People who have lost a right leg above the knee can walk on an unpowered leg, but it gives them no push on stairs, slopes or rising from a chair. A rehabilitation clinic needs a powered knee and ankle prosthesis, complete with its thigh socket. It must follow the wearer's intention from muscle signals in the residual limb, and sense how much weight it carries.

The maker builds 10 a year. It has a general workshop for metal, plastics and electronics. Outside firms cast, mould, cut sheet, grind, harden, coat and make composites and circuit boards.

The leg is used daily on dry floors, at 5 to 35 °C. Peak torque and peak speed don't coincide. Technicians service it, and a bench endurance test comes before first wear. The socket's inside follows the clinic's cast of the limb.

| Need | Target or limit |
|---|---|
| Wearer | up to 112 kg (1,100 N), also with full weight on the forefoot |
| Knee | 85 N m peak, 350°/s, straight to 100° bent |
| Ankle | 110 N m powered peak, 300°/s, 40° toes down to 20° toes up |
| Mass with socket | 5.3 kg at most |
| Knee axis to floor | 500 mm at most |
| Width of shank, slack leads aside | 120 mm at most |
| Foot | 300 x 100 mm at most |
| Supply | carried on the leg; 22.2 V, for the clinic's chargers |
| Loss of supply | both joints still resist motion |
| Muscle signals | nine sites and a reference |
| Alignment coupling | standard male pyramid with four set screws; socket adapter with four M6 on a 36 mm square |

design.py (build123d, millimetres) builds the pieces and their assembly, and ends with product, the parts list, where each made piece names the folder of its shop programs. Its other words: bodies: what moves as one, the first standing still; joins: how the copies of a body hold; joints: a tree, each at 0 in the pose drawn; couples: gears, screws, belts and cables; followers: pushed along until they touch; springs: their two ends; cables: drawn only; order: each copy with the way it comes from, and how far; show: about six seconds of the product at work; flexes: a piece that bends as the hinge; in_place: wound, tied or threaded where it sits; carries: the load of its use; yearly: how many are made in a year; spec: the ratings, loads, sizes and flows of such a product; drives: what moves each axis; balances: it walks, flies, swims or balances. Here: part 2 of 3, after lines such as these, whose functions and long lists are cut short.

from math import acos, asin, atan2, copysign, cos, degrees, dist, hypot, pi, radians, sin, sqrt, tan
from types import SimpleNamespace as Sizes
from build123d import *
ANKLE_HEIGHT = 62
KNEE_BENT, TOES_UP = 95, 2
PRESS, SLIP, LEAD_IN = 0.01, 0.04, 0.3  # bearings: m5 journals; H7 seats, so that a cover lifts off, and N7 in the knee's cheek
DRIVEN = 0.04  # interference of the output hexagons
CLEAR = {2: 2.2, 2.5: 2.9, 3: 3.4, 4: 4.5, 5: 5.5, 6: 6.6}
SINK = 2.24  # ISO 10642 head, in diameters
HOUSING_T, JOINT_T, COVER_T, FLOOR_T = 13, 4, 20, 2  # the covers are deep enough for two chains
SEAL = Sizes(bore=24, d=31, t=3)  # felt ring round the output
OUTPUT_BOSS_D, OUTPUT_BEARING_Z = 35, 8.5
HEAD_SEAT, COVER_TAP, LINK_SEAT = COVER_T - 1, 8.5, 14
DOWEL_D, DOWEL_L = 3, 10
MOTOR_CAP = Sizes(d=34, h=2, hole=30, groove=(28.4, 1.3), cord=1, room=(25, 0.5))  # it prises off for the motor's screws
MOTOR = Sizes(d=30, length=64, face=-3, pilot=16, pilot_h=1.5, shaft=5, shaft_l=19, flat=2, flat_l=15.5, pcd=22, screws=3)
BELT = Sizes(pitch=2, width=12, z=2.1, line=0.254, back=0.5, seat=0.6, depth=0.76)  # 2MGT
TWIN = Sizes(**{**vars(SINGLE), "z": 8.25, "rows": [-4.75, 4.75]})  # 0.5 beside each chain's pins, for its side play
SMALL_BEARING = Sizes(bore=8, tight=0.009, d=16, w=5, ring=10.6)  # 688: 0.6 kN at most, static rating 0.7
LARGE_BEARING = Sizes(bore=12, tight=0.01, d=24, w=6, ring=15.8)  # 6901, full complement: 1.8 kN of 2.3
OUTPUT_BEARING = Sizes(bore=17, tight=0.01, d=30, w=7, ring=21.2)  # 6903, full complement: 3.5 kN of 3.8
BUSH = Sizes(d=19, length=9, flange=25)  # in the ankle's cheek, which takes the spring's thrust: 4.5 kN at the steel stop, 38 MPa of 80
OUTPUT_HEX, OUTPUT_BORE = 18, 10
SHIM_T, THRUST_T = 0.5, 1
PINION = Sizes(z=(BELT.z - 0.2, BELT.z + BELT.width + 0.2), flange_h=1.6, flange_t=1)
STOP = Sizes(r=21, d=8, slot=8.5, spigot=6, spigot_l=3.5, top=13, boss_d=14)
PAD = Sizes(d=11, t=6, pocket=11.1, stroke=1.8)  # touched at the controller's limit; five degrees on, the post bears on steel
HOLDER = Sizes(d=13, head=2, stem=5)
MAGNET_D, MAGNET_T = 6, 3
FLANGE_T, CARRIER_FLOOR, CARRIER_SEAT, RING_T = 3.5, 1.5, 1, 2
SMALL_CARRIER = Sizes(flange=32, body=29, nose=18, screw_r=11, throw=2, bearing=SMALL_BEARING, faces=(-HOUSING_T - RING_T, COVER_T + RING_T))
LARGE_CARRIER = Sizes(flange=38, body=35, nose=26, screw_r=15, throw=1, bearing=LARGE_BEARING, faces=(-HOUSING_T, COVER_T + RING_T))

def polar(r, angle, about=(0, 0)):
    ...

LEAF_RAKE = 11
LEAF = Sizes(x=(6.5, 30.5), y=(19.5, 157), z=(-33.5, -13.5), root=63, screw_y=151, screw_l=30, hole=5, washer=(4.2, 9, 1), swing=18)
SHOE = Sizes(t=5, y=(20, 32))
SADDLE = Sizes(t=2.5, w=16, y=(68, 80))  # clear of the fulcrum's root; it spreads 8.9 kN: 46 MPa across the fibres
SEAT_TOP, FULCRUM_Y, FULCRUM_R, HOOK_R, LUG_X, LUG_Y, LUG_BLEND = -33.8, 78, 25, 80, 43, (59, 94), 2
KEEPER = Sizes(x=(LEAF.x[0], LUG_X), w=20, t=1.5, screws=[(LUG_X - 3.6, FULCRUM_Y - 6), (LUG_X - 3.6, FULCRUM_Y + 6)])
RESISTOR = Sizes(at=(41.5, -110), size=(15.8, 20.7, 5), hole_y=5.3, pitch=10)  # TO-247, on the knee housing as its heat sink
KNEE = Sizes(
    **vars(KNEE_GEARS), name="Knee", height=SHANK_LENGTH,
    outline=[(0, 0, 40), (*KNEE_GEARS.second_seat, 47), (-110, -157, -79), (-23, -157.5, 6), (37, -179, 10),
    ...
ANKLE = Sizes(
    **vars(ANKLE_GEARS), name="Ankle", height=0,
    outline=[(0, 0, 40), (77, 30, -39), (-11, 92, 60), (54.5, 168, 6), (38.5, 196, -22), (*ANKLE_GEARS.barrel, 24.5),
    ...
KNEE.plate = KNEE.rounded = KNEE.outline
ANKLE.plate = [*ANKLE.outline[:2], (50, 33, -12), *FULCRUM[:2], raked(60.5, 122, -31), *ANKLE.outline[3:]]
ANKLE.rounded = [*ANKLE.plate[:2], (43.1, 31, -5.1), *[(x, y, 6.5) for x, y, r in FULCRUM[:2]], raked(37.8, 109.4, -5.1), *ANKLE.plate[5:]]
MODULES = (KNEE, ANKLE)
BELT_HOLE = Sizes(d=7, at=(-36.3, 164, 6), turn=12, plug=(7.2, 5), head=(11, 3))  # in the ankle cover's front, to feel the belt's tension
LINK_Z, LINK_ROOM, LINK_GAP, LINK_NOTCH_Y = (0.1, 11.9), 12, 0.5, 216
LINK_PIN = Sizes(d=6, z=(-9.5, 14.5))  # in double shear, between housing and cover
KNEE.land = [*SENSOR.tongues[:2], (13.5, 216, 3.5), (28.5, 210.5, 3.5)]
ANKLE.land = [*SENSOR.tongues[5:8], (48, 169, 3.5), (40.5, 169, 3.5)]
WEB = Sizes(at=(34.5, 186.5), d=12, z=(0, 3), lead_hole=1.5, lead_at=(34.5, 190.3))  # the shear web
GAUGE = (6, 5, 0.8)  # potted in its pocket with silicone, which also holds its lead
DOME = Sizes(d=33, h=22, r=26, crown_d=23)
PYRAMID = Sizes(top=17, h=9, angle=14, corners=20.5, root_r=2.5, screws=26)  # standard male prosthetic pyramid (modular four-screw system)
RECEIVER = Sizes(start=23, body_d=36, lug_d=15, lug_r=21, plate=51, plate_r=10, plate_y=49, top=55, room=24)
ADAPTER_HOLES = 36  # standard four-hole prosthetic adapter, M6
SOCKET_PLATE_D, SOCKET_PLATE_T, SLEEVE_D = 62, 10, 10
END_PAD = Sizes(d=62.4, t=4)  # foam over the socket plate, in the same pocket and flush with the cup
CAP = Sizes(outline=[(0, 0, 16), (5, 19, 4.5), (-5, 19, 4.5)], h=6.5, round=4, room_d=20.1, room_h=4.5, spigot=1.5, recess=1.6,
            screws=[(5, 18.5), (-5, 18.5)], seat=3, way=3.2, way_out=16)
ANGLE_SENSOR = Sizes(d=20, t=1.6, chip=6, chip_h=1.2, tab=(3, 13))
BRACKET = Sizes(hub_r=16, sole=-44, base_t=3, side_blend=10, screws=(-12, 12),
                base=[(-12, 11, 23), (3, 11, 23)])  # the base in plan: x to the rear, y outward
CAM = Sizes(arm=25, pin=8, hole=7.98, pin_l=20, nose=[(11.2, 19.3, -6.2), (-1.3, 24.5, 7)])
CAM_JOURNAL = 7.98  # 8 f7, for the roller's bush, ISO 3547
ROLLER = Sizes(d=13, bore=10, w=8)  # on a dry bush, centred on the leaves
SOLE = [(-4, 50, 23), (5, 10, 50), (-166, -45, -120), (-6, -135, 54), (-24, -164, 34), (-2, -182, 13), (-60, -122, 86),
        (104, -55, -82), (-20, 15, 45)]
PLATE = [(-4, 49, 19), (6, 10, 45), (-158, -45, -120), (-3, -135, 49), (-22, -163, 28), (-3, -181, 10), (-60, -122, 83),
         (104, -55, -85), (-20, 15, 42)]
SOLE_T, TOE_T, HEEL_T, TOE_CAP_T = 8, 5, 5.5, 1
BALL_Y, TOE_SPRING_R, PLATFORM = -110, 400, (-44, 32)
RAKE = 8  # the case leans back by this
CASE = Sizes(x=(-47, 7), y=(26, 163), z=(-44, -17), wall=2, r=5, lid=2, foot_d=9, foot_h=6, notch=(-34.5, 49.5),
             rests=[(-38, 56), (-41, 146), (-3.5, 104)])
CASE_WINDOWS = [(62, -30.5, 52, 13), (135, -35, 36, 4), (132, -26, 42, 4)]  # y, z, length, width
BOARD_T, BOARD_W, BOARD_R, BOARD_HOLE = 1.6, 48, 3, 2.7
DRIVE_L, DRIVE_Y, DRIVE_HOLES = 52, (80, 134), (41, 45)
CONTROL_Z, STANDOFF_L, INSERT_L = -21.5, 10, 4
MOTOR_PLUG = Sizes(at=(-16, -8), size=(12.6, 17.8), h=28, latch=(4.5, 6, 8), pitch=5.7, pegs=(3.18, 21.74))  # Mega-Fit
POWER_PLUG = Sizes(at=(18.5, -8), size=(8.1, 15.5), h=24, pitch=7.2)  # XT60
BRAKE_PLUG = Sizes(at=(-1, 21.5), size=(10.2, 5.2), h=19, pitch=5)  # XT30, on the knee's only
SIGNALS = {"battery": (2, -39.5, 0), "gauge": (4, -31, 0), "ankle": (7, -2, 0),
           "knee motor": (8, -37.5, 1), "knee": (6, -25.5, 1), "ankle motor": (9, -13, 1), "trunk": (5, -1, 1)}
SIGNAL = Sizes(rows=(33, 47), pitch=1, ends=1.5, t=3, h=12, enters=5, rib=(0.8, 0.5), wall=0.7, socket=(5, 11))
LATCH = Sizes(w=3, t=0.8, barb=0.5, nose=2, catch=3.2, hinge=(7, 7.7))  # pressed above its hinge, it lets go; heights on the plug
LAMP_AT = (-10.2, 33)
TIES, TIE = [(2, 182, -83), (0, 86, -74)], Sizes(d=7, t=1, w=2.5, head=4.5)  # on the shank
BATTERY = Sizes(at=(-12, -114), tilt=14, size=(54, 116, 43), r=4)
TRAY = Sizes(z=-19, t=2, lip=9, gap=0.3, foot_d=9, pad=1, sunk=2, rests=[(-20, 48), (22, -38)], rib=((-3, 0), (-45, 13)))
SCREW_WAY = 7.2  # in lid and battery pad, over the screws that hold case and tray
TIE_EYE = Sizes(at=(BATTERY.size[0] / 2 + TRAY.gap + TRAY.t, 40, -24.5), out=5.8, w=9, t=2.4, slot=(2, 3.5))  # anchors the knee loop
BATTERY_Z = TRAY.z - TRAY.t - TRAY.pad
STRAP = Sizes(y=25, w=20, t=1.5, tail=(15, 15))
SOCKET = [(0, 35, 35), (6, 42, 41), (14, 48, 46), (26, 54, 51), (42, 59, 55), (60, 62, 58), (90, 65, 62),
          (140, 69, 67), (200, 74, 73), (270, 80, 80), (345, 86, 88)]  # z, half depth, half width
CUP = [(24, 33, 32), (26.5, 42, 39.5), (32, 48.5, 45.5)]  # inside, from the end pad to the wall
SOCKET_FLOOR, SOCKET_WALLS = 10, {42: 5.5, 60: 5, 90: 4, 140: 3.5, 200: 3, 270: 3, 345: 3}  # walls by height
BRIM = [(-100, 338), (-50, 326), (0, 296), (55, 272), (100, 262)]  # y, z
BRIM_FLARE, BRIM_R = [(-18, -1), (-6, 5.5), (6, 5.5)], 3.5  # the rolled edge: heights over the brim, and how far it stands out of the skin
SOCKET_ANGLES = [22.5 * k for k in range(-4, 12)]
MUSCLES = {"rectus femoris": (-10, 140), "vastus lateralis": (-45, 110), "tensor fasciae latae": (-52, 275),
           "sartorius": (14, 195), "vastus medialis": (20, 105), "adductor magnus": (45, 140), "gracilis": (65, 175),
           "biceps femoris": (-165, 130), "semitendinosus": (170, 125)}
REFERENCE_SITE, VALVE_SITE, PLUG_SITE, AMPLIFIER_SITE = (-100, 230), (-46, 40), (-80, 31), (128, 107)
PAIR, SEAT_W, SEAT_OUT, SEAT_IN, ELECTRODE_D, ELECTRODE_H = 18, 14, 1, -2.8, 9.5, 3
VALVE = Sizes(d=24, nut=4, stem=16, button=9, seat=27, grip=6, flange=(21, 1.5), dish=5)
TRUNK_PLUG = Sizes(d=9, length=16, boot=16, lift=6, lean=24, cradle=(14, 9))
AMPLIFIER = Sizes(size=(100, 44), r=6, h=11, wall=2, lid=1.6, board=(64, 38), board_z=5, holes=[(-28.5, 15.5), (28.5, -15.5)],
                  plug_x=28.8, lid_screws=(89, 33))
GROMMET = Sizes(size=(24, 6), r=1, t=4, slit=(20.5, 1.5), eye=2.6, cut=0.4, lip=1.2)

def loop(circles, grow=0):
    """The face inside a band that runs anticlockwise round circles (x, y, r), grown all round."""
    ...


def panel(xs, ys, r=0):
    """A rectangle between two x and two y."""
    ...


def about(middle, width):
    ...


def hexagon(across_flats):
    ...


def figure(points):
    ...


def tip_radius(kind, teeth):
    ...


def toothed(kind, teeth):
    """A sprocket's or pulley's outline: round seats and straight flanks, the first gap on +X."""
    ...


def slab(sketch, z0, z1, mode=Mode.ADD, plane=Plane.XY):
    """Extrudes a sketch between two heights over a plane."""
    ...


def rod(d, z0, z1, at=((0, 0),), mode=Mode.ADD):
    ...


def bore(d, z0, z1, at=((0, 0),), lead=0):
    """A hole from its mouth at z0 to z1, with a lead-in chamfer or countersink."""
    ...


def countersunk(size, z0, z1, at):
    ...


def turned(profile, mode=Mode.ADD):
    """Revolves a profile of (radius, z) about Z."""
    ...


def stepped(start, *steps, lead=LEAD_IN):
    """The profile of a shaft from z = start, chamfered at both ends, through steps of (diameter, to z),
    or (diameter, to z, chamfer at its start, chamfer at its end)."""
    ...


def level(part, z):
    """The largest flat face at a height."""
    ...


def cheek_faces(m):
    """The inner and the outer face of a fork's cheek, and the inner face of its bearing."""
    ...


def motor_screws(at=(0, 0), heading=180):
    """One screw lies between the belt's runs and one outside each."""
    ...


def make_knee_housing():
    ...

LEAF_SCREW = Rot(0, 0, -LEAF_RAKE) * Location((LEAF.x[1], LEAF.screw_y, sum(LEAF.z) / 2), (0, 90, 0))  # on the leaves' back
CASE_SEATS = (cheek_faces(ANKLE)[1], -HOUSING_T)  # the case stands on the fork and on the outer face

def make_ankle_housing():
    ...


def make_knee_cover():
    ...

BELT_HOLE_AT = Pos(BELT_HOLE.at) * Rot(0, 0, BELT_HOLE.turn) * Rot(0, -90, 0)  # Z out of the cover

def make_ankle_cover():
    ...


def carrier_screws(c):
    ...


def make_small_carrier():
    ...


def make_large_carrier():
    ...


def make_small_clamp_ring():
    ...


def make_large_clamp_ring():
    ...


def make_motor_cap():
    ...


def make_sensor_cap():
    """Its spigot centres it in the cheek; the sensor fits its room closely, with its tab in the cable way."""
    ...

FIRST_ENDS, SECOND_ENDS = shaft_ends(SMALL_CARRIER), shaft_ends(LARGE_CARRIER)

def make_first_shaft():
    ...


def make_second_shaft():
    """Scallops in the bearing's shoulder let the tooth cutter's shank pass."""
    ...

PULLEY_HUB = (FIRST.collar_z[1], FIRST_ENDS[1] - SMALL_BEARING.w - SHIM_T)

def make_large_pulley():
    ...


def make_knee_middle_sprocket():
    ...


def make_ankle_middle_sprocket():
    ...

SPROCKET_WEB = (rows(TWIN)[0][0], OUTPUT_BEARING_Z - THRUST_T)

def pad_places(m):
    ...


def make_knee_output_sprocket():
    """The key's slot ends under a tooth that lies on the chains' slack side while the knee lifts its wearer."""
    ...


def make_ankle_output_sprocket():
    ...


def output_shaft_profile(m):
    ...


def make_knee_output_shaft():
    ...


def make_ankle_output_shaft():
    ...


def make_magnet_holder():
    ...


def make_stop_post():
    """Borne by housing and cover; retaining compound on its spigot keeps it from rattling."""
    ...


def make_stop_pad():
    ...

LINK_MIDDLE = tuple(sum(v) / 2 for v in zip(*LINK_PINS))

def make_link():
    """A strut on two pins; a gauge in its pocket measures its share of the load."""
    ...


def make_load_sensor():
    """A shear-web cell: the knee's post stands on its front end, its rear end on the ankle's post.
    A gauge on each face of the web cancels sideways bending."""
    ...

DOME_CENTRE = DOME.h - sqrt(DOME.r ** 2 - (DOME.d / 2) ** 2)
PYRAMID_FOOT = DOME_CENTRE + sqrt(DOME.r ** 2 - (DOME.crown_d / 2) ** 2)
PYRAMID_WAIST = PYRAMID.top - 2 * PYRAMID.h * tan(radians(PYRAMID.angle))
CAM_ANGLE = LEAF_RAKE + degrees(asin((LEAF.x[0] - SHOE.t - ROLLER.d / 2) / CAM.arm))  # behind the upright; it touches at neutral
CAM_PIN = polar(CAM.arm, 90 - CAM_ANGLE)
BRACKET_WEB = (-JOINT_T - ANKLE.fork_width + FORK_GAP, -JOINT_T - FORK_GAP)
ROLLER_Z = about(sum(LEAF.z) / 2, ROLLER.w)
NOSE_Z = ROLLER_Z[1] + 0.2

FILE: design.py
PLATE_TOP = ANKLE_HEIGHT + BRACKET.sole
FOOT_SCREWS = [(sum(BRACKET_WEB) / 2, y) for y in BRACKET.screws]


def make_foot_bracket():
    """The ankle's hub: it flares into a base on the foot plate, and its nose carries the roller that bends the spring."""
    top, sole, hub = BRACKET.sole + BRACKET.base_t, BRACKET.sole, (0, 0, BRACKET.hub_r)
    plan = Plane((0, sole, 0), x_dir=(1, 0, 0), z_dir=(0, 1, 0))
    side = [hub, (-38, top + 21, -21), (-50, top - 5, 5), (40, top - 5, 5), (28, top + 11, -11)]
    with BuildPart() as part:
        slab(loop(side), -40, BRACKET_WEB[1])
        slab(loop(BRACKET.base), 0, 80, Mode.INTERSECT, plan)
        slab(panel((top, 60), (-80, BRACKET_WEB[0]), BRACKET.side_blend), -60, 60, Mode.SUBTRACT, Plane.YZ)
        slab(loop(BRACKET.base), 0, BRACKET.base_t, plane=plan)
        slab(loop([hub, *CAM.nose]), NOSE_Z, BRACKET_WEB[1])
        slab(hexagon(OUTPUT_HEX), *BRACKET_WEB, Mode.SUBTRACT)
        bore(CAM.hole, BRACKET_WEB[1], NOSE_Z, [CAM_PIN], LEAD_IN)
        with Locations(plan):
            bore(6, 0, 12, [(y, -x) for x, y in FOOT_SCREWS])
    return part.part


ROLLER_PROFILE = stepped(0, (ROLLER.d, ROLLER.w))
CAM_PIN_STEPS = [(CAM_JOURNAL, NOSE_Z - ROLLER_Z[0]), (CAM.pin + PRESS, CAM.pin_l)]


def make_cam_pin():
    with BuildPart() as part:
        turned(stepped(0, *CAM_PIN_STEPS))
    return part.part


def make_cam_roller():
    with BuildPart() as part:
        turned(ROLLER_PROFILE)
        bore(ROLLER.bore - PRESS, ROLLER.w, 0, lead=LEAD_IN)
    return part.part


def toe_band(low, high):
    """In the side view, a layer of the foot between two heights: flat behind the ball, curving up to the toe."""
    arc = lambda z: [polar(TOE_SPRING_R - z, a, (BALL_Y, TOE_SPRING_R)) for a in (270, 262, 254)]
    with BuildSketch() as sketch:
        with BuildLine():
            ThreePointArc(*arc(low))
            ThreePointArc(*arc(high))
            Line(arc(low)[-1], arc(high)[-1])
            Polyline(arc(low)[0], (100, low), (100, high), arc(high)[0])
        make_face()
    return sketch.sketch


HEEL_Y = PLATE[0][1] + PLATE[0][2] + 1
KEEL = [(BALL_Y, SOLE_T + TOE_T), (PLATFORM[0], PLATE_TOP), (PLATFORM[1], PLATE_TOP), (HEEL_Y, SOLE_T + HEEL_T)]


def make_foot_plate():
    with BuildPart() as part:
        with BuildSketch(Plane.YZ):
            add(toe_band(SOLE_T, SOLE_T + TOE_T))
            add(figure([*KEEL, (HEEL_Y, SOLE_T + TOE_T)]))
        extrude(amount=70, both=True)
        slab(loop(PLATE), 0, 40, Mode.INTERSECT)
        countersunk(6, SOLE_T, PLATE_TOP, FOOT_SCREWS)
    return part.part


def make_sole():
    """Firm foam, which cushions the heel's strike."""
    with BuildPart() as part:
        slab(toe_band(0, SOLE_T), -70, 70, plane=Plane.YZ)
        slab(loop(SOLE), 0, 40, Mode.INTERSECT)
        under_toes = part.faces().filter_by(GeomType.CYLINDER).sort_by(SortBy.AREA)[-2:].sort_by(Axis.Z)[0]
        split(bisect_by=Plane.XZ.offset(-BALL_Y), keep=Keep.BOTTOM)
        thicken(under_toes, -SOLE_T)  # its edge stays square to the sheet
    return part.part


def make_toe_cap():
    with BuildPart() as part:
        slab(toe_band(SOLE_T + TOE_T, SOLE_T + TOE_T + TOE_CAP_T), -70, 70, plane=Plane.YZ)
        slab(loop(PLATE, -1), 0, 40, Mode.INTERSECT)
        slab(panel((-70, 70), (BALL_Y, 100)), 0, 40, Mode.SUBTRACT)
    return part.part


def make_spring_shoe():
    with BuildPart() as part:
        slab(panel(about(0, ROLLER.w), SHOE.y, 1), 0, SHOE.t)
    return part.part


def make_spring_saddle():
    with BuildPart() as part:
        slab(panel(about(0, SADDLE.w), SADDLE.y, 1), 0, SADDLE.t)
    return part.part


def make_spring_keeper():
    with BuildPart() as part:
        slab(panel(KEEPER.x, about(FULCRUM_Y, KEEPER.w), 3), 0, KEEPER.t)
        bore(CLEAR[3], 0, KEEPER.t, KEEPER.screws)
    return part.part


# ================================================================ electronics case, boards and battery tray
def in_case(point):
    return tuple(Vector(point).rotate(Axis.Z, RAKE))[:2]


def in_tray(point):
    return tuple((Vector(point) - Vector(BATTERY.at)).rotate(Axis.Z, -BATTERY.tilt))[:2]


CASE_X = sum(CASE.x) / 2
BOARD_POSTS = [(x, y) for middle in DRIVE_Y for y in about(middle, DRIVE_HOLES[1]) for x in about(CASE_X, DRIVE_HOLES[0])]
LID_POSTS, INNER_POSTS = BOARD_POSTS[:2] + BOARD_POSTS[-2:], BOARD_POSTS[2:-2]
DRIVE_Z = CONTROL_Z - BOARD_T - STANDOFF_L
CONTROL_L = DRIVE_Y[1] - DRIVE_Y[0] + DRIVE_L
CASE_FEET = [in_case(p) for p in ANKLE.feet]
TRAY_FEET = [in_tray(p) for p in KNEE.feet]


def case_outline(inset=0):
    return panel((CASE.x[0] + inset, CASE.x[1] - inset), (CASE.y[0] + inset, CASE.y[1] - inset), CASE.r - inset)


SHELF_Z = CASE_SEATS[0] - CASE.wall
SIGNAL_AT = {name: Pos(x, SIGNAL.rows[row]) * Rot(0, 0, 180 * row) for name, (_, x, row) in SIGNALS.items()}


def signal_width(name):
    return SIGNALS[name][0] * SIGNAL.pitch + SIGNAL.ends


def make_electronics_case():
    """Both its screws are reached with the lid on, so it comes off whole when the ankle's chains are tensioned."""
    floor, ear = CASE.z[1] - CASE.wall, CASE_FEET[1]
    with BuildPart() as part:
        slab(case_outline(), *CASE.z)
        fillet(level(part, CASE.z[1]).edges(), 1.5)
        slab(case_outline(CASE.wall), CASE.z[0], floor, Mode.SUBTRACT)
        rod(7, CONTROL_Z, floor, BOARD_POSTS)
        slab(loop([(*ear, CASE.foot_d / 2), (ear[0], CASE.y[1] - 8, 8)]), floor, CASE.z[1])
        rod(CASE.foot_d, floor, -HOUSING_T, CASE.rests)
        bore(3.5, CONTROL_Z, CASE.z[1], BOARD_POSTS)
        bore(SMALL_CARRIER.flange + 1.5, CASE.z[1], floor, [in_case(ANKLE.first_seat)])
        # a shelf over the ankle's fork carries the signal sockets
        slab(panel((CASE.notch[0], 20), (0, CASE.notch[1]), 3), CASE_SEATS[0], 0, Mode.SUBTRACT)
        slab(case_outline() & panel(CASE.x, (0, CASE.notch[1])), SHELF_Z, CASE_SEATS[0])
        for at, z in zip(CASE_FEET, CASE_SEATS):
            rod(CASE.foot_d, z - CASE.foot_h, z, [at])
            countersunk(3, z - CASE.foot_h, z, [at])
        for y, z, length, width in CASE_WINDOWS:
            slab(panel(about(y, length), about(z, width), 1.9), CASE.x[0], CASE.x[0] + CASE.wall, Mode.SUBTRACT, Plane.YZ)
    return part.part


def latch_outline(grow=0):
    (reach, width, _), side = MOTOR_PLUG.latch, MOTOR_PLUG.size[0] / 2
    return panel((side - 1, side + reach + grow), about(0, width + 2 * grow), 0.5)


def make_case_lid():
    outside, knee_y = CASE.z[0] - CASE.lid, DRIVE_Y[1]
    round_it = lambda size, gap: panel(about(0, size[0] + 2 * gap), about(0, size[1] + 2 * gap), 0.5)
    over = lambda plug, y: Pos(CASE_X + plug.at[0], y - plug.at[1])
    with BuildPart() as part:
        slab(case_outline(), outside, CASE.z[0])
        fillet(level(part, outside).edges(), 1.5)
        slab(case_outline(CASE.wall + 0.3) - case_outline(CASE.wall + 1.5), CASE.z[0], CASE.z[0] + 1.5)  # locating lip
        rod(6, CASE.z[0], DRIVE_Z - BOARD_T, LID_POSTS)
        bore(CLEAR[2.5], outside, DRIVE_Z, LID_POSTS)
        windows = [*[over(plug, y) * round_it(plug.size, 0.5) for plug in (MOTOR_PLUG, POWER_PLUG) for y in DRIVE_Y],
                   *[over(MOTOR_PLUG, y) * latch_outline(1.5) for y in DRIVE_Y],  # room for the latch to open
                   over(BRAKE_PLUG, knee_y) * round_it(BRAKE_PLUG.size, 0.5),
                   *[at * Pos(0, -LATCH.barb / 2) * round_it((signal_width(name) + 2 * SIGNAL.wall, SIGNAL.socket[0] + LATCH.barb), 0.3)
                     for name, at in SIGNAL_AT.items()]]
        for window in windows:
            slab(window, outside, CASE.z[0], Mode.SUBTRACT)
        bore(3.2, outside, CASE.z[0], [LAMP_AT])
        bore(SCREW_WAY, outside, CASE.z[0], CASE_FEET[:1])
    return part.part


def board(size, holes):
    with BuildPart() as part:
        slab(panel(about(0, size[0]), about(0, size[1]), BOARD_R), 0, BOARD_T)
        bore(BOARD_HOLE, 0, BOARD_T, holes)
    return part.part


CONTROL_BOARD = (BOARD_W, CONTROL_L), [(x - CASE_X, y - sum(DRIVE_Y) / 2) for x, y in BOARD_POSTS]
DRIVE_BOARD = (BOARD_W, DRIVE_L), [(x - CASE_X, y - DRIVE_Y[0]) for x, y in BOARD_POSTS[:4]]
AMPLIFIER_BOARD = AMPLIFIER.board, AMPLIFIER.holes


def make_control_board():
    return board(*CONTROL_BOARD)


def make_drive_board():
    (x, y), (peg_x, peg_pitch) = MOTOR_PLUG.at, MOTOR_PLUG.pegs
    with BuildPart() as part:
        add(board(*DRIVE_BOARD))
        bore(4.5, 0, BOARD_T, [(POWER_PLUG.at[0], pin) for pin in about(POWER_PLUG.at[1], POWER_PLUG.pitch)])
        bore(3, 0, BOARD_T, [(x + peg_x, peg) for peg in about(y, peg_pitch)])
        with Locations((x, y)), GridLocations(MOTOR_PLUG.pitch, MOTOR_PLUG.pitch, 2, 3):
            bore(1.8, 0, BOARD_T)
        bore(1.8, 0, BOARD_T, [(pin, BRAKE_PLUG.at[1]) for pin in about(BRAKE_PLUG.at[0], BRAKE_PLUG.pitch)])
    return part.part


def make_amplifier_board():
    return board(*AMPLIFIER_BOARD)


def battery_outline(grow):
    return panel(about(0, BATTERY.size[0] + 2 * grow), about(0, BATTERY.size[1] + 2 * grow), BATTERY.r + grow)


def carrier_windows(z0, z1):
    """With the battery off, a key reaches the knee's carriers and their screws however they are turned."""
    for c, at, _ in KNEE.carriers:
        bore(c.flange - 2, z0, z1, [in_tray(at)])


def make_battery_tray():
    floor = TRAY.z - TRAY.t
    with BuildPart() as part:
        slab(battery_outline(TRAY.gap + TRAY.t), floor - TRAY.lip, TRAY.z)
        slab(battery_outline(TRAY.gap), floor - TRAY.lip, floor, Mode.SUBTRACT)
        rod(TRAY.foot_d, floor, -HOUSING_T, TRAY_FEET + TRAY.rests)
        slab(panel(*TRAY.rib, 1), floor, -HOUSING_T)
        carrier_windows(floor - TRAY.lip, TRAY.z)
        eye = panel((-1, TIE_EYE.out), about(0, TIE_EYE.w), 1) - panel((0, TIE_EYE.slot[0]), about(0, TIE_EYE.slot[1]))
        slab(eye, *about(0, TIE_EYE.t), plane=Plane(TIE_EYE.at))
        bore(SINK * 3, floor, floor + TRAY.sunk, TRAY_FEET)
        countersunk(3, floor + TRAY.sunk, -HOUSING_T, TRAY_FEET)
    return part.part


def make_battery_pad():
    with BuildPart() as part:
        slab(battery_outline(0), 0, TRAY.pad)
        carrier_windows(0, TRAY.pad)
        bore(SCREW_WAY, 0, TRAY.pad, TRAY_FEET)
    return part.part


# ================================================================ socket
def on_socket(angle, z, lift=0):
    """A plane on the socket's skin: its normal points out, its x up the thigh."""
    (z0, a0, b0), (z1, a1, b1) = next(pair for pair in zip(SOCKET, SOCKET[1:]) if z <= pair[1][0])
    c, s = cos(radians(angle)), sin(radians(angle))
    low, high = Vector(a0 * c, b0 * s, z0), Vector(a1 * c, b1 * s, z1)
    normal = Vector(-a0 * s, b0 * c, 0).cross(high - low)
    return Plane(low + (high - low) * (z - z0) / (z1 - z0), x_dir=high - low, z_dir=normal).offset(lift)


PAIR_SITES = [on_socket(*site).location for site in MUSCLES.values()]
ELECTRODES = [site * Pos(x, 0) for site in PAIR_SITES for x in about(0, PAIR)] + [on_socket(*REFERENCE_SITE).location]
TRUNK_PLUG_AT = on_socket(*PLUG_SITE, TRUNK_PLUG.lift).location * Rot(0, 0, TRUNK_PLUG.lean) * Rot(-90, 0, 0)
ADAPTER_SCREWS = [(x, y) for x in about(0, ADAPTER_HOLES) for y in about(0, ADAPTER_HOLES)]


def socket_body(rows):
    with BuildPart() as part:
        for z, a, b in rows:
            with BuildSketch(Plane.XY.offset(z)):
                with BuildLine():
                    Spline(*[(a * cos(radians(angle)), b * sin(radians(angle))) for angle in SOCKET_ANGLES], periodic=True)
                make_face()
        loft()
    return part.part


def brim_height(angle):
    """Where the brim's line crosses the skin."""
    line, z = Edge.make_spline([Vector(0, *point) for point in BRIM]), BRIM[2][1]
    for _ in range(4):
        z = line.intersect(Plane.XZ.offset(-on_socket(angle, z).origin.Y)).vertices()[0].Z
    return z


def brim_flare():
    """A body that grows out of the skin all along the brim; its level ends lie in what is cut away."""
    heights = [brim_height(angle) for angle in SOCKET_ANGLES]
    rings = [[on_socket(angle, z + rise, out).origin for angle, z in zip(SOCKET_ANGLES, heights)] for rise, out in BRIM_FLARE]
    low, high = [[Vector(p.X, p.Y, z) for p in ring] for ring, z in (([p * 0.8 for p in rings[0]], min(heights) - 40), (rings[-1], max(heights) + 20))]
    return Solid.make_loft([Wire([Edge.make_spline(ring, periodic=True)]) for ring in (low, *rings, high)], ruled=True)


def make_socket():
    """Its thick floor and lower wall carry the knee's moment into the adapter. Inside, only the electrodes' domes stand out."""
    room = [*CUP, *[(z, a - SOCKET_WALLS[z], b - SOCKET_WALLS[z]) for z, a, b in SOCKET if z in SOCKET_WALLS]]
    (flange, flange_t), valve_seat = VALVE.flange, SEAT_OUT - VALVE.grip
    with BuildPart() as part:
        add(socket_body(SOCKET))
        add(brim_flare())
        # outside: flat seats for amplifier, electrodes and suction valve, and the trunk plug's cradle
        slab(amplifier_outline(5), -5, SEAT_OUT, plane=on_socket(*AMPLIFIER_SITE))
        for site in PAIR_SITES:
            slab(loop([(x, 0, SEAT_W / 2) for x in about(0, PAIR)]), -SEAT_OUT - 0.5, SEAT_OUT, plane=Plane(site))
        with Locations(ELECTRODES[-1]):
            rod(SEAT_W, -SEAT_OUT - 0.5, SEAT_OUT)
        with Locations(on_socket(*VALVE_SITE)):
            rod(VALVE.seat, valve_seat, SEAT_OUT)
        with Locations(TRUNK_PLUG_AT):
            rod(TRUNK_PLUG.cradle[0], *about(0, TRUNK_PLUG.cradle[1]))
            bore(TRUNK_PLUG.d + 0.2, *about(0, TRUNK_PLUG.cradle[1]))
        add(socket_body(room[:5]) + socket_body(room[4:]), mode=Mode.SUBTRACT)  # the cup, and the long wall above it
        with BuildSketch(Plane.YZ):
            with BuildLine():
                Spline(*BRIM)
                Polyline(BRIM[-1], (BRIM[-1][0], 400), (BRIM[0][0], 400), BRIM[0])
            make_face()
        extrude(amount=100, both=True, mode=Mode.SUBTRACT)
        fillet(part.faces().filter_by(GeomType.EXTRUSION).edges(), BRIM_R)
        # inside: electrodes, valve, plate and end pad are sunk into the wall
        with Locations(*ELECTRODES):
            bore(CLEAR[3], SEAT_OUT, SEAT_IN)
            bore(ELECTRODE_D + 0.3, SEAT_IN, SEAT_IN - ELECTRODE_H)
        with Locations(on_socket(*VALVE_SITE, valve_seat)):
            bore(VALVE.stem + 0.2, 0, VALVE.grip)
            bore(flange + 0.3, -flange_t - VALVE.dish, 0, lead=VALVE.dish)
        bore(END_PAD.d, SOCKET_FLOOR, CUP[0][0])
        bore(SLEEVE_D + 0.3, 0, SOCKET_FLOOR, ADAPTER_SCREWS)
    return part.part


def make_end_pad():
    with BuildPart() as part:
        rod(END_PAD.d, 0, END_PAD.t)
    return part.part


def make_socket_plate():
    with BuildPart() as part:
        rod(SOCKET_PLATE_D, 0, SOCKET_PLATE_T)
        fillet(level(part, SOCKET_PLATE_T).edges(), 2)
        bore(ADAPTER_HOLES + 2, 0, SOCKET_PLATE_T - 2)
        bore(6, 0, SOCKET_PLATE_T, ADAPTER_SCREWS)
    return part.part


def amplifier_outline(inset=0):
    return panel(about(0, AMPLIFIER.size[0] - 2 * inset), about(0, AMPLIFIER.size[1] - 2 * inset), AMPLIFIER.r - inset)


AMPLIFIER_SCREWS = [(x, y) for x in about(0, AMPLIFIER.lid_screws[0]) for y in about(0, AMPLIFIER.lid_screws[1])]


def make_amplifier_case():
    a = AMPLIFIER
    with BuildPart() as part:
        slab(amplifier_outline(), 0, a.h)
        slab(panel(about(0, a.size[0] - 2 * (GROMMET.t + 2 * GROMMET.lip)), about(0, a.size[1] - 2 * a.wall), a.r - a.wall), a.wall, a.h, Mode.SUBTRACT)
        rod(7, a.wall, a.board_z, a.holes + [(x, -y) for x, y in a.holes])
        rod(8, a.wall, a.h, AMPLIFIER_SCREWS)
        bore(3.5, a.board_z, 0, a.holes)
        bore(3.5, a.h, a.board_z, AMPLIFIER_SCREWS)
        # ways in for the electrode leads and the trunk cable; each grommet lies between two lips, which take the pull
        way_in = lambda inset: panel(about(0, GROMMET.size[0] - 2 * inset), about(a.h, 2 * (GROMMET.size[1] - inset)), GROMMET.r)
        slab(way_in(GROMMET.lip), *about(0, a.size[0]), Mode.SUBTRACT, Plane.YZ)
        for x in about(0, a.size[0] - 2 * GROMMET.lip - GROMMET.t):
            slab(way_in(0), *about(x, GROMMET.t), Mode.SUBTRACT, Plane.YZ)
    return part.part


def make_amplifier_lid():
    a = AMPLIFIER
    with BuildPart() as part:
        slab(amplifier_outline(), a.h, a.h + a.lid)
        fillet(level(part, a.h + a.lid).edges(), 1.2)
        bore(CLEAR[2.5], a.h + a.lid, a.h, AMPLIFIER_SCREWS)
    return part.part


def grommet(*openings):
    with BuildPart() as part:
        slab(panel(about(0, GROMMET.size[0]), about(0, GROMMET.size[1]), GROMMET.r), 0, GROMMET.t)
        for opening in (*openings, panel((0, GROMMET.size[0]), about(0, GROMMET.cut))):
            slab(opening, 0, GROMMET.t, Mode.SUBTRACT)
    return part.part


def make_grommet():
    return grommet(panel(about(0, GROMMET.slit[0]), about(0, GROMMET.slit[1]), 0.5))


def make_trunk_grommet():
    return grommet(Face(Wire.make_circle(GROMMET.eye / 2)))


# ================================================================ bought parts
def make_screw(standard, d, length):
    key = {2: 1.5, 2.5: 2, 3: 2.5, 4: 3, 5: 4, 6: 5, 8: 6}[d] * (1 if standard == "ISO4762" else 0.7)
    tip = [(0, -length), (0.38 * d, -length), (d / 2, 0.12 * d - length)]
    if standard == "ISO4762":
        r = {2: 3.8, 2.5: 4.5, 3: 5.5, 4: 7, 6: 10}[d] / 2
        head = [(d / 2, 0), (r, 0), (r, 0.9 * d), (r - 0.08 * d, d), (0, d)]
    elif standard == "ISO7380":
        r = {2.5: 4.7, 3: 5.7, 4: 7.6, 6: 10.5}[d] / 2
        head = [(d / 2, 0), (r, 0), (r, 0.08 * d), (0.9 * r, 0.22 * d), (0.55 * r, 0.55 * d), (0, 0.55 * d)]
    elif standard == "ISO10642":
        head = [(d / 2, (1 - SINK) * d / 2), (SINK * d / 2, 0), (0, 0)]
    else:
        head = [(d / 2, 0), (0, 0)]
    with BuildPart() as part:
        turned(tip + head)
        slab(hexagon(key), head[-1][1] - 0.45 * d, head[-1][1], Mode.SUBTRACT)
    return part.part


def make_ring(inside, outside, width):
    with BuildPart() as part:
        rod(outside, 0, width)
        if inside:
            bore(inside, 0, width)
    return part.part


def make_insert():
    with BuildPart() as part:
        rod(3.5, -INSERT_L, 0)
        bore(2.5, -INSERT_L, 0)
    return part.part


def make_outer_ring(b):
    with BuildPart() as part:
        add(make_ring(b.ring + 0.1, b.d, b.w))
        for face, seal in ((0, 0.3), (b.w, b.w - 0.3)):
            bore(b.d - 2.5, face, seal)
    return part.part


def make_cheek_bush():
    with BuildPart() as part:
        rod(BUSH.flange, 0, THRUST_T - SLIP)
        rod(BUSH.d + DRIVEN, THRUST_T - BUSH.length, 0)
        bore(OUTPUT_BEARING.bore, THRUST_T - SLIP, THRUST_T - BUSH.length, lead=0.5)
    return part.part


def make_motor_stator():
    with BuildPart() as part:
        turned(stepped(-MOTOR.length, (MOTOR.d, 0), (MOTOR.pilot - SLIP, MOTOR.pilot_h)))
        bore(MOTOR.shaft + 0.1, MOTOR.pilot_h, -MOTOR.length + 4)
        bore(15, -8, -MOTOR.length + 12)
        bore(3, 0, -4.5, motor_screws())
    return part.part


def make_motor_rotor():
    with BuildPart() as part:
        turned(stepped(-MOTOR.length + 4.1, (MOTOR.shaft - PRESS, -MOTOR.length + 12.1), (14, -8.1), (MOTOR.shaft - PRESS, MOTOR.shaft_l)))
        slab(panel((MOTOR.flat, 5), (-5, 5)), MOTOR.shaft_l - MOTOR.flat_l, MOTOR.shaft_l, Mode.SUBTRACT)
    return part.part

def make_motor_pulley(m):
    z0, z1 = PINION.z
    with BuildPart() as part:
        slab(toothed(BELT, m.belt.pinion), z0, z1)
        for z in (z0 - PINION.flange_t, z1):
            rod(2 * (tip_radius(BELT, m.belt.pinion) + PINION.flange_h), z, z + PINION.flange_t)
        with BuildSketch():  # the motor's shaft with its flat
            Circle((MOTOR.shaft + SLIP) / 2)
            add(panel((MOTOR.flat + SLIP / 2, 5), (-5, 5)), mode=Mode.SUBTRACT)
        extrude(amount=COVER_T, mode=Mode.SUBTRACT)
    return part.part


def make_belt(stage):
    band = lambda grow: loop([(0, 0, stage.big), (stage.span, 0, stage.small)], grow)
    with BuildPart() as part:
        with BuildSketch():
            add(band(BELT.back))
            add(band(0.01 - BELT.line), mode=Mode.SUBTRACT)
            with Locations(*[stage.station(k, BELT.line) for k in range(stage.pitches)]):
                Circle(BELT.seat - 0.1)  # round teeth
        extrude(amount=BELT.width)
    return part.part


def chain_plate(pitch, height):
    x, y = polar(height / 2, 65)
    with BuildSketch() as plate:
        with BuildLine():
            for side, end in ((1, 0), (-1, pitch)):
                ThreePointArc((end + side * x, y), (end - side * height / 2, 0), (end + side * x, -y))
                ThreePointArc((x, side * y), (pitch / 2, side * 0.38 * height), (pitch - x, side * y))
        make_face()
    return plate.face()


def make_chain(stage):
    c, pins = stage.kind, [tuple(stage.station(k))[:2] for k in range(stage.pitches)]
    links = [Location((*a, 0), degrees(atan2(b[1] - a[1], b[0] - a[0]))) for a, b in zip(pins, pins[1:] + pins[:1])]
    with BuildPart() as part:
        rod(c.roller, *about(0, c.inside), pins)
        for layer, height in enumerate((c.plate_h, 0.87 * c.plate_h)):  # inner links, outer links
            plate = chain_plate(c.pitch, height)
            for z in about(0, c.inside + (2 * layer + 1) * c.plate_t):
                slab(Sketch([link * plate for link in links[layer::2]]), *about(z, c.plate_t))
        rod(0.65 * c.roller, *about(0, c.pin), pins)
    return part.part


RECEIVER_SCREWS = [Rot(0, 0, 90 * k) * Pos((PYRAMID.top + PYRAMID_WAIST) / 4, 0, PYRAMID_FOOT + PYRAMID.h / 2)
                   * Rot(0, 90 + PYRAMID.angle, 0) * Pos(-2, 0) for k in range(4)]  # at their tips


def make_receiver():
    r = RECEIVER
    with BuildPart() as part:
        turned([(0, r.start), (r.body_d / 2, r.start), (r.body_d / 2, r.plate_y), (0, r.plate_y)])
        slab(panel(about(0, r.plate), about(0, r.plate), r.plate_r), r.plate_y, r.top)
        with Locations(*RECEIVER_SCREWS):
            rod(r.lug_d, 5, r.lug_r - PYRAMID.top / 2)
        with Locations((0, 0, DOME_CENTRE)):
            Sphere(DOME.r, mode=Mode.SUBTRACT)
        slab(panel(about(0, r.room), about(0, r.room), 3), r.start, r.plate_y, Mode.SUBTRACT)
        with Locations(*RECEIVER_SCREWS):
            bore(8, 0, r.lug_r)
        countersunk(6, r.plate_y, r.top, ADAPTER_SCREWS)
    return part.part


def make_block(size, r):
    with BuildPart() as part:
        slab(panel(about(0, size[0]), about(0, size[1]), r), 0, size[2])
    return part.part


LEAF_ROOT = Vector(sum(LEAF.x) / 2, LEAF.root)
TO_ROOT = LEAF_ROOT - Vector(polar(CAM.arm, 90 - CAM_ANGLE - TOES_UP + LEAF_RAKE))
LEAF_BENT = degrees(atan2(TO_ROOT.Y, TO_ROOT.X) - acos((LEAF_ROOT.X - LEAF.x[0] + SHOE.t + ROLLER.d / 2) / TO_ROOT.length))
LEAF_TIP = Pos(LEAF_ROOT) * Rot(0, 0, LEAF_BENT) * Pos(-LEAF_ROOT)


def make_leaf_spring():  # eight leaves back to back, drawn as one
    (front, back), (low, high) = LEAF.x, LEAF.y
    tip = [(LEAF_TIP * Pos(x, y)).position for x, y in ((front, LEAF.root), (front, low), (back, low), (back, LEAF.root))]
    with BuildPart() as part:
        slab(figure([*tip, (back, high), (front, high)]), *LEAF.z)
        with Locations(Rot(0, 0, LEAF_RAKE) * LEAF_SCREW):
            bore(LEAF.hole, 1, front - back - 1)
    return part.part


def make_blanking_plug():
    """Its head is undercut for the fingers."""
    (d, length), (head_d, head_h) = BELT_HOLE.plug, BELT_HOLE.head
    with BuildPart() as part:
        turned(stepped(-length, (d, 0), (head_d, head_h, 1.2, 0), lead=0.6))
    return part.part


def make_o_ring():
    with BuildPart() as part:
        Torus((MOTOR_CAP.groove[0] + MOTOR_CAP.hole) / 4, MOTOR_CAP.cord / 2)
    return part.part


def make_motor_plug():
    with BuildPart() as part:
        add(make_block((*MOTOR_PLUG.size, MOTOR_PLUG.h), 0.8))
        slab(latch_outline(), MOTOR_PLUG.latch[2], MOTOR_PLUG.h - 3)
    return part.part


def signal_plug_outline(name, gap=0):
    """A rib at each end keeps it out of a wider socket."""
    x, y, (width, height) = signal_width(name) / 2 + gap, SIGNAL.t / 2 + gap, SIGNAL.rib
    half = [(x - width - 2 * gap, -y), (x - width - 2 * gap, -y - height), (x, -y - height), (x, y)]
    return figure([*half, *[(-x, y) for x, y in half[::-1]]])


def make_signal_socket(name):
    (depth, top), play = SIGNAL.socket, SLIP / 2
    side, catch = depth / 2, top - SIGNAL.enters + LATCH.catch + play
    with BuildPart() as part:
        add(make_block((signal_width(name) + 2 * SIGNAL.wall, depth, top), 0.3))
        slab(signal_plug_outline(name, play), top - SIGNAL.enters, top, Mode.SUBTRACT)
        slab(figure([(side, catch), (side + LATCH.barb, catch), (side, top)]), *about(0, LATCH.w), plane=Plane.YZ)
    return part.part


def make_signal_plug(name):
    hook = SIGNAL.socket[0] / 2 + SLIP
    inner, outer = hook + LATCH.barb, hook + LATCH.barb + LATCH.t
    lever = [(hook, LATCH.catch), (inner, LATCH.nose), (outer, LATCH.nose), (outer, SIGNAL.h), (inner, SIGNAL.h), (inner, LATCH.catch)]
    with BuildPart() as part:
        slab(signal_plug_outline(name), 0, SIGNAL.h)
        for section in (panel((0, outer), LATCH.hinge), figure(lever)):
            slab(section, *about(0, LATCH.w), plane=Plane.YZ)
    return part.part


RESISTOR_END = RESISTOR.hole_y - RESISTOR.size[1] - 3


def make_brake_resistor():
    width, length, t = RESISTOR.size
    with BuildPart() as part:
        slab(panel(about(0, width), (RESISTOR.hole_y - length, RESISTOR.hole_y), 0.5), 0, t)
        for x in about(0, RESISTOR.pitch):
            slab(panel(about(x, 1.5), (RESISTOR_END, 0)), *about(t / 2, 0.8))
        bore(3.6, 0, t)
    return part.part


def make_battery():
    with BuildPart() as part:
        Box(*BATTERY.size, align=(Align.CENTER, Align.CENTER, Align.MAX))
        fillet(part.edges(), BATTERY.r)
    return part.part


def make_strap():
    """Hook-and-loop webbing round battery and tray; its free end stands out over the housing's front."""
    half, far = BATTERY.size[0] / 2, BATTERY_Z - BATTERY.size[2]
    rim, lip, r = half + TRAY.gap + TRAY.t, TRAY.z - TRAY.t - TRAY.lip, BATTERY.r
    band = [(r - half, far + r, r), (half - r, far + r, r), (rim, lip, 0.01), (rim, TRAY.z, 0.01), (-rim, TRAY.z, 0.01), (-rim, lip, 0.01)]
    tail = [(-half - STRAP.t - 0.5, far + 2 * r, STRAP.t / 2), (-rim - STRAP.tail[0], TRAY.z + STRAP.tail[1], STRAP.t / 2)]
    with BuildPart() as part:
        with BuildSketch(Plane.XZ):
            add(loop(band, STRAP.t))
            add(loop(tail))
            add(loop(band), mode=Mode.SUBTRACT)
        extrude(amount=STRAP.w / 2, both=True)
    return part.part


def make_cable_tie():
    with BuildPart() as part:
        rod(TIE.d + 2 * TIE.t, *about(0, TIE.w))
        with Locations((0, (TIE.d + TIE.head + TIE.t) / 2)):
            Box(TIE.head, TIE.head, TIE.head)
        bore(TIE.d, *about(0, TIE.w))
    return part.part


def make_angle_sensor():
    s = ANGLE_SENSOR
    with BuildPart() as part:
        rod(s.d, -s.t, 0)
        slab(panel(about(0, s.tab[0]), (0, s.tab[1])), -s.t, 0)
        slab(panel(about(0, s.chip), about(0, s.chip)), -s.t - s.chip_h, -s.t)
    return part.part


def make_standoff():
    with BuildPart() as part:
        slab(hexagon(4.5), 0, STANDOFF_L)
        rod(2.5, -5, 0)
        bore(2.5, STANDOFF_L, STANDOFF_L - 8)
    return part.part


def make_lamp():
    with BuildPart() as part:
        rod(3, 0, 5.16)
        fillet(level(part, 5.16).edges(), 1.4)
        rod(3.8, 0, 1)
        slab(panel(about(0, 3), about(0, 0.5)), -4, 0)
    return part.part


def make_electrode():
    with BuildPart() as part:
        rod(ELECTRODE_D, -ELECTRODE_H, 0)
        fillet(level(part, -ELECTRODE_H).edges(), ELECTRODE_H - 0.2)
        rod(3, 0, SEAT_OUT - SEAT_IN + 3)
    return part.part


STUD = [(0, 0), (4, 0), (4, 4), (1.7, 4), (2, 5.2), (1.5, 6), (0, 6)]


def make_snap_stud():
    with BuildPart() as part:
        turned(STUD)
        bore(3, 0, 3.8)
    return part.part


def make_snap_lead(poles):
    with BuildPart() as part:
        with BuildSketch():
            SlotCenterToCenter(PAIR, SEAT_W) if poles == 2 else Circle(SEAT_W / 2)
        extrude(amount=7.5)
        fillet(level(part, 7.5).edges(), 4)
        with GridLocations(PAIR, 0, poles, 1):
            bore(8.4, 0, 4)
            bore(3.95, 4, 6.2)
    return part.part


def make_valve():
    """It goes in from inside, and its flat flange lies flush with the wall."""
    (flange, flange_t), top = VALVE.flange, VALVE.nut
    with BuildPart() as part:
        turned(stepped(-VALVE.grip - flange_t, (flange, -VALVE.grip), (VALVE.stem, top, 0, 0.4), (VALVE.button, top + 1)))
    return part.part


def make_valve_nut():
    with BuildPart() as part:
        rod(VALVE.d, 0, VALVE.nut)
        fillet(level(part, VALVE.nut).edges(), 2)
        bore(VALVE.stem, 0, VALVE.nut)
        with PolarLocations(VALVE.d / 2 + 1, 12):  # flutes for the fingers
            bore(3, 0, VALVE.nut)
    return part.part


def make_trunk_plug():
    p = TRUNK_PLUG
    with BuildPart() as part:
        turned([(0, -p.length / 2), (p.d / 2, -p.length / 2), (p.d / 2, p.length / 2), (p.d / 2 - 1, p.length / 2),
                (2.4, p.length / 2 + p.boot), (0, p.length / 2 + p.boot)])
    return part.part


# ================================================================ where things stand
FOOT = Plane((0, 0, ANKLE_HEIGHT), x_dir=(0, 1, 0), z_dir=(1, 0, 0)).location
SHANK = FOOT * Rot(0, 0, TOES_UP)
FLIP = Rot(180, 0, 0)
for m in MODULES:
    m.frame = SHANK * Pos(0, m.height)
    m.output_at = m.frame * Rot(0, 0, m.turn)
    m.second_at = m.frame * Pos(m.second) * Rot(0, 0, m.middle.turn)
    m.first_at = m.frame * Pos(m.first) * Rot(0, 0, m.belt.turn)
    m.stator_at = m.frame * Pos(*m.motor, MOTOR.face) * Rot(0, 0, m.belt.heading - 180)
    m.rotor_at = m.frame * Pos(m.motor) * Rot(0, 0, m.belt.pinion_turn)
    m.cap_at = m.frame * Pos(0, 0, cheek_faces(m)[1]) * Rot(0, 0, m.fork_turn) * Rot(0, 180, 0)
    m.holder_at = m.output_at * Pos(0, 0, output_shaft_profile(m)[0][1]) * FLIP
THIGH = KNEE.output_at * Plane((0, 0, -JOINT_T - KNEE.fork_width / 2), x_dir=(-1, 0, 0), z_dir=(0, 1, 0)).location
SOCKET_AT = THIGH * Pos(0, 0, RECEIVER.top)
AMPLIFIER_AT = SOCKET_AT * on_socket(*AMPLIFIER_SITE, SEAT_OUT).location
RAKED, LEAF_AT = SHANK * Rot(0, 0, -RAKE), SHANK * Rot(0, 0, -LEAF_RAKE)
CONTROL_AT = RAKED * Pos(CASE_X, sum(DRIVE_Y) / 2, CONTROL_Z) * FLIP
DRIVES_AT = [RAKED * Pos(CASE_X, y, DRIVE_Z) * FLIP for y in DRIVE_Y]
TRAY_AT = KNEE.frame * Pos(BATTERY.at) * Rot(0, 0, BATTERY.tilt)


def carriers(size):
    """Housing side, then cover side, of the knee and then the ankle."""
    return [m.frame * Pos(*at, z) * Rot(0, 0, turn) * side for m in MODULES for c, at, turn in m.carriers if c is size
            for z, side in zip(c.faces, (FLIP, Location()))]


def bearings(size):
    return [place * Pos(size.throw, 0, FLANGE_T - CARRIER_FLOOR - size.bearing.w) for place in carriers(size)]


def stage_at(m, stage):
    return m.frame * Pos(*stage.at, stage.kind.z) * Rot(0, 0, stage.heading)


KNEE_CHEEK, ANKLE_CHEEK = [m.frame * Pos(0, 0, cheek_faces(m)[2]) for m in MODULES]
OUTPUT_BEARINGS = [KNEE_CHEEK * Pos(0, 0, -OUTPUT_BEARING.w), *[m.frame * Pos(0, 0, OUTPUT_BEARING_Z) for m in MODULES]]
THRUST_WASHERS = [KNEE_CHEEK, *[m.frame * Pos(0, 0, OUTPUT_BEARING_Z - THRUST_T) for m in MODULES]]
STOP_PADS = [m.output_at * Pos(*at, SPROCKET_WEB[1] - PAD.t) for m in MODULES for at in pad_places(m)]
CARRIER_SCREWS = [place * Pos(*at, CARRIER_SEAT) for c in (SMALL_CARRIER, LARGE_CARRIER) for place in carriers(c) for at in carrier_screws(c)]
GROMMETS = [AMPLIFIER_AT * Rot(0, 0, turn) * Pos(GROMMET.lip - AMPLIFIER.size[0] / 2, 0, AMPLIFIER.h - GROMMET.size[1] / 2) * Plane.YZ.location for turn in (0, 180)]
SIGNAL_SOCKETS = {name: RAKED * at * Pos(0, 0, SHELF_Z) * FLIP for name, at in SIGNAL_AT.items()}
SIGNAL_PLUGS = {name: place * Pos(0, 0, SIGNAL.socket[1] - SIGNAL.enters) for name, place in SIGNAL_SOCKETS.items()}
RESISTOR_AT = KNEE.frame * Pos(*RESISTOR.at, -HOUSING_T) * Rot(0, 180, 0)
TIES_AT = [*[SHANK * Pos(at) for at in TIES], TRAY_AT * Pos(TIE_EYE.at) * Pos(TIE_EYE.slot[0] + sqrt(TIE.d ** 2 - TIE_EYE.t ** 2) / 2, 0)]
GAUGES = [SHANK * Pos(*WEB.at, WEB.z[0]) * FLIP, SHANK * Pos(*WEB.at, WEB.z[1]), SHANK * Pos(*LINK_MIDDLE, sum(LINK_Z) / 2) * FLIP]

if __name__ == "__main__":
    def copies(piece, places):
        return [place * piece for place in places]

    assembly = Compound(children=[
        KNEE.frame * make_knee_housing(),  # Knee housing-1
        KNEE.frame * make_knee_cover(),  # Knee cover-1
        ANKLE.frame * make_ankle_housing(),  # Ankle housing-1
        ANKLE.frame * make_ankle_cover(),  # Ankle cover-1
        ANKLE.frame * BELT_HOLE_AT * make_blanking_plug(),  # Blanking plug-1
        *copies(make_motor_cap(), [m.frame * Pos(*m.barrel, COVER_T) for m in MODULES]),  # Motor cap
        *copies(make_o_ring(), [m.frame * Pos(*m.barrel, COVER_T - MOTOR_CAP.groove[1] + MOTOR_CAP.cord / 2) for m in MODULES]),  # O-ring
        *copies(make_screw("ISO4762", 3, 25), [m.frame * Pos(*at, HEAD_SEAT) for m in MODULES for at in m.screws]),  # Cover screw
        *copies(make_ring(0, DOWEL_D, DOWEL_L), [m.frame * Pos(*m.dowel, -DOWEL_L / 2) for m in MODULES]),  # Dowel
        *copies(make_small_carrier(), carriers(SMALL_CARRIER)),  # Small carrier
        *copies(make_large_carrier(), carriers(LARGE_CARRIER)),  # Large carrier
        *copies(make_small_clamp_ring(), [p * Pos(0, 0, -FLOOR_T - RING_T) for p in carriers(SMALL_CARRIER)]),  # Small clamp ring
        *copies(make_large_clamp_ring(), [p * Pos(0, 0, -FLOOR_T - RING_T) for p in carriers(LARGE_CARRIER)]),  # Large clamp ring
        *copies(make_screw("ISO4762", 2, 5), CARRIER_SCREWS),  # Carrier screw
        *copies(make_outer_ring(SMALL_BEARING), bearings(SMALL_CARRIER)),  # Small bearing outer
        *copies(make_ring(SMALL_BEARING.bore, SMALL_BEARING.ring, SMALL_BEARING.w), bearings(SMALL_CARRIER)),  # Small bearing inner
        *copies(make_outer_ring(LARGE_BEARING), bearings(LARGE_CARRIER)),  # Large bearing outer
        *copies(make_ring(LARGE_BEARING.bore, LARGE_BEARING.ring, LARGE_BEARING.w), bearings(LARGE_CARRIER)),  # Large bearing inner
        *copies(make_outer_ring(OUTPUT_BEARING), OUTPUT_BEARINGS),  # Output bearing outer
        *copies(make_ring(OUTPUT_BEARING.bore, OUTPUT_BEARING.ring, OUTPUT_BEARING.w), OUTPUT_BEARINGS),  # Output bearing inner
        ANKLE_CHEEK * make_cheek_bush(),  # Cheek bush-1
        KNEE.stator_at * make_motor_stator(),  # Knee motor stator-1
        KNEE.rotor_at * Pos(0, 0, MOTOR.face) * make_motor_rotor(),  # Knee motor rotor-1
        ANKLE.stator_at * make_motor_stator(),  # Ankle motor stator-1
        ANKLE.rotor_at * Pos(0, 0, MOTOR.face) * make_motor_rotor(),  # Ankle motor rotor-1
        *copies(make_screw("ISO7380", 3, 6), [m.frame * Pos(at) for m in MODULES for at in motor_screws(m.motor, m.belt.heading)]),  # Motor screw
        KNEE.rotor_at * make_motor_pulley(KNEE),  # Knee motor pulley-1
        ANKLE.rotor_at * make_motor_pulley(ANKLE),  # Ankle motor pulley-1
        stage_at(KNEE, KNEE.belt) * make_belt(KNEE.belt),  # Knee belt-1
        stage_at(ANKLE, ANKLE.belt) * make_belt(ANKLE.belt),  # Ankle belt-1
        *copies(make_large_pulley(), [m.first_at for m in MODULES]),  # Large pulley
        *copies(make_first_shaft(), [m.first_at for m in MODULES]),  # First shaft
        *copies(make_ring(8.1, 12, SHIM_T), [m.first_at * Pos(0, 0, PULLEY_HUB[1]) for m in MODULES]),  # Small shim
        stage_at(KNEE, KNEE.middle) * make_chain(KNEE.middle),  # Knee middle chain-1
        stage_at(ANKLE, ANKLE.middle) * make_chain(ANKLE.middle),  # Ankle middle chain-1
        KNEE.second_at * make_knee_middle_sprocket(),  # Knee middle sprocket-1
        ANKLE.second_at * make_ankle_middle_sprocket(),  # Ankle middle sprocket-1
        *copies(make_second_shaft(), [m.second_at for m in MODULES]),  # Second shaft
        *copies(make_ring(12.1, 18, SHIM_T), [m.second_at * Pos(0, 0, SECOND_ENDS[0] + LARGE_BEARING.w) for m in MODULES]),  # Large shim
        *copies(make_chain(KNEE.output), [stage_at(KNEE, KNEE.output) * Pos(0, 0, row) for row in TWIN.rows]),  # Knee output chain
        *copies(make_chain(ANKLE.output), [stage_at(ANKLE, ANKLE.output) * Pos(0, 0, row) for row in TWIN.rows]),  # Ankle output chain
        KNEE.output_at * make_knee_output_sprocket(),  # Knee output sprocket-1
        ANKLE.output_at * make_ankle_output_sprocket(),  # Ankle output sprocket-1
        KNEE.output_at * make_knee_output_shaft(),  # Knee output shaft-1
        ANKLE.output_at * make_ankle_output_shaft(),  # Ankle output shaft-1
        *copies(make_ring(17.1, 24, THRUST_T), THRUST_WASHERS),  # Thrust washer
        *copies(make_ring(SEAL.bore, SEAL.d, SEAL.t), [m.frame * Pos(0, 0, -JOINT_T) for m in MODULES]),  # Felt seal
        *copies(make_stop_pad(), STOP_PADS),  # Stop pad
        *copies(make_stop_post(), [m.frame * Pos(polar(STOP.r, m.post_angle)) for m in MODULES]),  # Stop post
        *copies(make_magnet_holder(), [m.holder_at for m in MODULES]),  # Magnet holder
        *copies(make_ring(0, MAGNET_D, MAGNET_T), [m.holder_at * Pos(0, 0, HOLDER.head - MAGNET_T) for m in MODULES]),  # Magnet
        *copies(make_angle_sensor(), [m.cap_at * Pos(0, 0, CAP.room_h) for m in MODULES]),  # Angle sensor
        KNEE.cap_at * make_sensor_cap(),  # Knee sensor cap-1
        ANKLE.cap_at * make_sensor_cap(),  # Ankle sensor cap-1
        *copies(make_screw("ISO4762", 2.5, 8), [m.cap_at * Pos(*at, CAP.seat) for m in MODULES for at in CAP.screws]),  # Cap screw
        SHANK * make_link(),  # Link-1
        *copies(make_ring(0, LINK_PIN.d, LINK_PIN.z[1] - LINK_PIN.z[0]), [m.frame * Pos(*m.link_pin, LINK_PIN.z[0]) for m in MODULES]),  # Link pin
        *copies(make_screw("ISO4762", 4, 20), [m.frame * Pos(*m.link_screw, LINK_SEAT) for m in MODULES]),  # Link screw
        SHANK * make_load_sensor(),  # Load sensor-1
        *copies(make_block(GAUGE, 1), GAUGES),  # Gauge bridge
        *copies(make_screw("ISO10642", 5, 12), [m.frame * Pos(*at, -HOUSING_T) * FLIP for m in MODULES for at in m.tongue_screws]),  # Tongue screw
        FOOT * make_foot_bracket(),  # Foot bracket-1
        FOOT * Pos(*CAM_PIN, ROLLER_Z[0]) * make_cam_pin(),  # Cam pin-1
        FOOT * Pos(*CAM_PIN, ROLLER_Z[0]) * make_ring(CAM_JOURNAL + SLIP, ROLLER.bore, ROLLER.w),  # Roller bush-1
        FOOT * Pos(*CAM_PIN, ROLLER_Z[0]) * make_cam_roller(),  # Cam roller-1
        Location() * make_foot_plate(),  # Foot plate-1
        *copies(make_screw("ISO10642", 6, 20), [Pos(*at, SOLE_T) * FLIP for at in FOOT_SCREWS]),  # Foot screw
        Location() * make_sole(),  # Sole-1
        Location() * make_toe_cap(),  # Toe cap-1
        LEAF_AT * make_leaf_spring(),  # Leaf spring-1
        LEAF_AT * LEAF_TIP * Pos(LEAF.x[0], 0, sum(LEAF.z) / 2) * Rot(0, -90, 0) * make_spring_shoe(),  # Spring shoe-1
        LEAF_AT * Pos(LEAF.x[1], 0, sum(LEAF.z) / 2) * Rot(0, 90, 0) * make_spring_saddle(),  # Spring saddle-1
        SHANK * LEAF_SCREW * make_ring(*LEAF.washer),  # Leaf washer-1
        SHANK * LEAF_SCREW * Pos(0, 0, LEAF.washer[2] - 0.2) * make_screw("ISO7380", 4, LEAF.screw_l),  # Leaf set screw-1
        LEAF_AT * Pos(0, 0, SEAT_TOP - KEEPER.t) * make_spring_keeper(),  # Spring keeper-1
        *copies(make_screw("ISO7380", 3, 8), [LEAF_AT * Pos(*at, SEAT_TOP - KEEPER.t) * FLIP for at in KEEPER.screws]),  # Keeper screw
        RAKED * make_electronics_case(),  # Electronics case-1
        *copies(make_screw("ISO10642", 3, 12), [RAKED * Pos(*at, z - CASE.foot_h) * FLIP for at, z in zip(CASE_FEET, CASE_SEATS)]),  # Case screw
        *copies(make_insert(), [RAKED * Pos(*at, CONTROL_Z) * FLIP for at in BOARD_POSTS]),  # Insert
        CONTROL_AT * make_control_board(),  # Control board-1
        *copies(make_standoff(), [RAKED * Pos(*at, CONTROL_Z - BOARD_T) * FLIP for at in BOARD_POSTS]),  # Standoff
        *copies(make_drive_board(), DRIVES_AT),  # Drive board
        *copies(make_screw("ISO7380", 2.5, 6), [RAKED * Pos(*at, DRIVE_Z - BOARD_T) * FLIP for at in INNER_POSTS]),  # Board screw
        RAKED * make_case_lid(),  # Case lid-1
        *copies(make_screw("ISO4762", 2.5, 20), [RAKED * Pos(*at, CASE.z[0] - CASE.lid) * FLIP for at in LID_POSTS]),  # Lid screw
        RAKED * Pos(*LAMP_AT, CASE.z[0] + 1) * FLIP * make_lamp(),  # Lamp-1
        *copies(make_motor_plug(), [p * Pos(*MOTOR_PLUG.at, BOARD_T) for p in DRIVES_AT]),  # Motor plug
        *copies(make_block((*POWER_PLUG.size, POWER_PLUG.h), 1.5), [p * Pos(*POWER_PLUG.at, BOARD_T) for p in DRIVES_AT]),  # Power plug
        DRIVES_AT[1] * Pos(*BRAKE_PLUG.at, BOARD_T) * make_block((*BRAKE_PLUG.size, BRAKE_PLUG.h), 1.5),  # Brake plug-1
        SIGNAL_SOCKETS["battery"] * make_signal_socket("battery"),  # Battery signal socket-1
        SIGNAL_SOCKETS["gauge"] * make_signal_socket("gauge"),  # Gauge signal socket-1
        SIGNAL_SOCKETS["ankle"] * make_signal_socket("ankle"),  # Ankle signal socket-1
        SIGNAL_SOCKETS["knee motor"] * make_signal_socket("knee motor"),  # Knee motor signal socket-1
        SIGNAL_SOCKETS["knee"] * make_signal_socket("knee"),  # Knee signal socket-1
        SIGNAL_SOCKETS["ankle motor"] * make_signal_socket("ankle motor"),  # Ankle motor signal socket-1
        SIGNAL_SOCKETS["trunk"] * make_signal_socket("trunk"),  # Trunk signal socket-1
        SIGNAL_PLUGS["battery"] * make_signal_plug("battery"),  # Battery signal plug-1
        SIGNAL_PLUGS["gauge"] * make_signal_plug("gauge"),  # Gauge signal plug-1
        SIGNAL_PLUGS["ankle"] * make_signal_plug("ankle"),  # Ankle signal plug-1
        SIGNAL_PLUGS["knee motor"] * make_signal_plug("knee motor"),  # Knee motor signal plug-1
        SIGNAL_PLUGS["knee"] * make_signal_plug("knee"),  # Knee signal plug-1
        SIGNAL_PLUGS["ankle motor"] * make_signal_plug("ankle motor"),  # Ankle motor signal plug-1
        SIGNAL_PLUGS["trunk"] * make_signal_plug("trunk"),  # Trunk signal plug-1
        RESISTOR_AT * make_brake_resistor(),  # Brake resistor-1
        RESISTOR_AT * Pos(0, 0, RESISTOR.size[2]) * make_screw("ISO7380", 3, 10),  # Resistor screw-1
        TRAY_AT * make_battery_tray(),  # Battery tray-1
        *copies(make_screw("ISO10642", 3, 10), [TRAY_AT * Pos(*at, TRAY.z - TRAY.t + TRAY.sunk) * FLIP for at in TRAY_FEET]),  # Tray screw
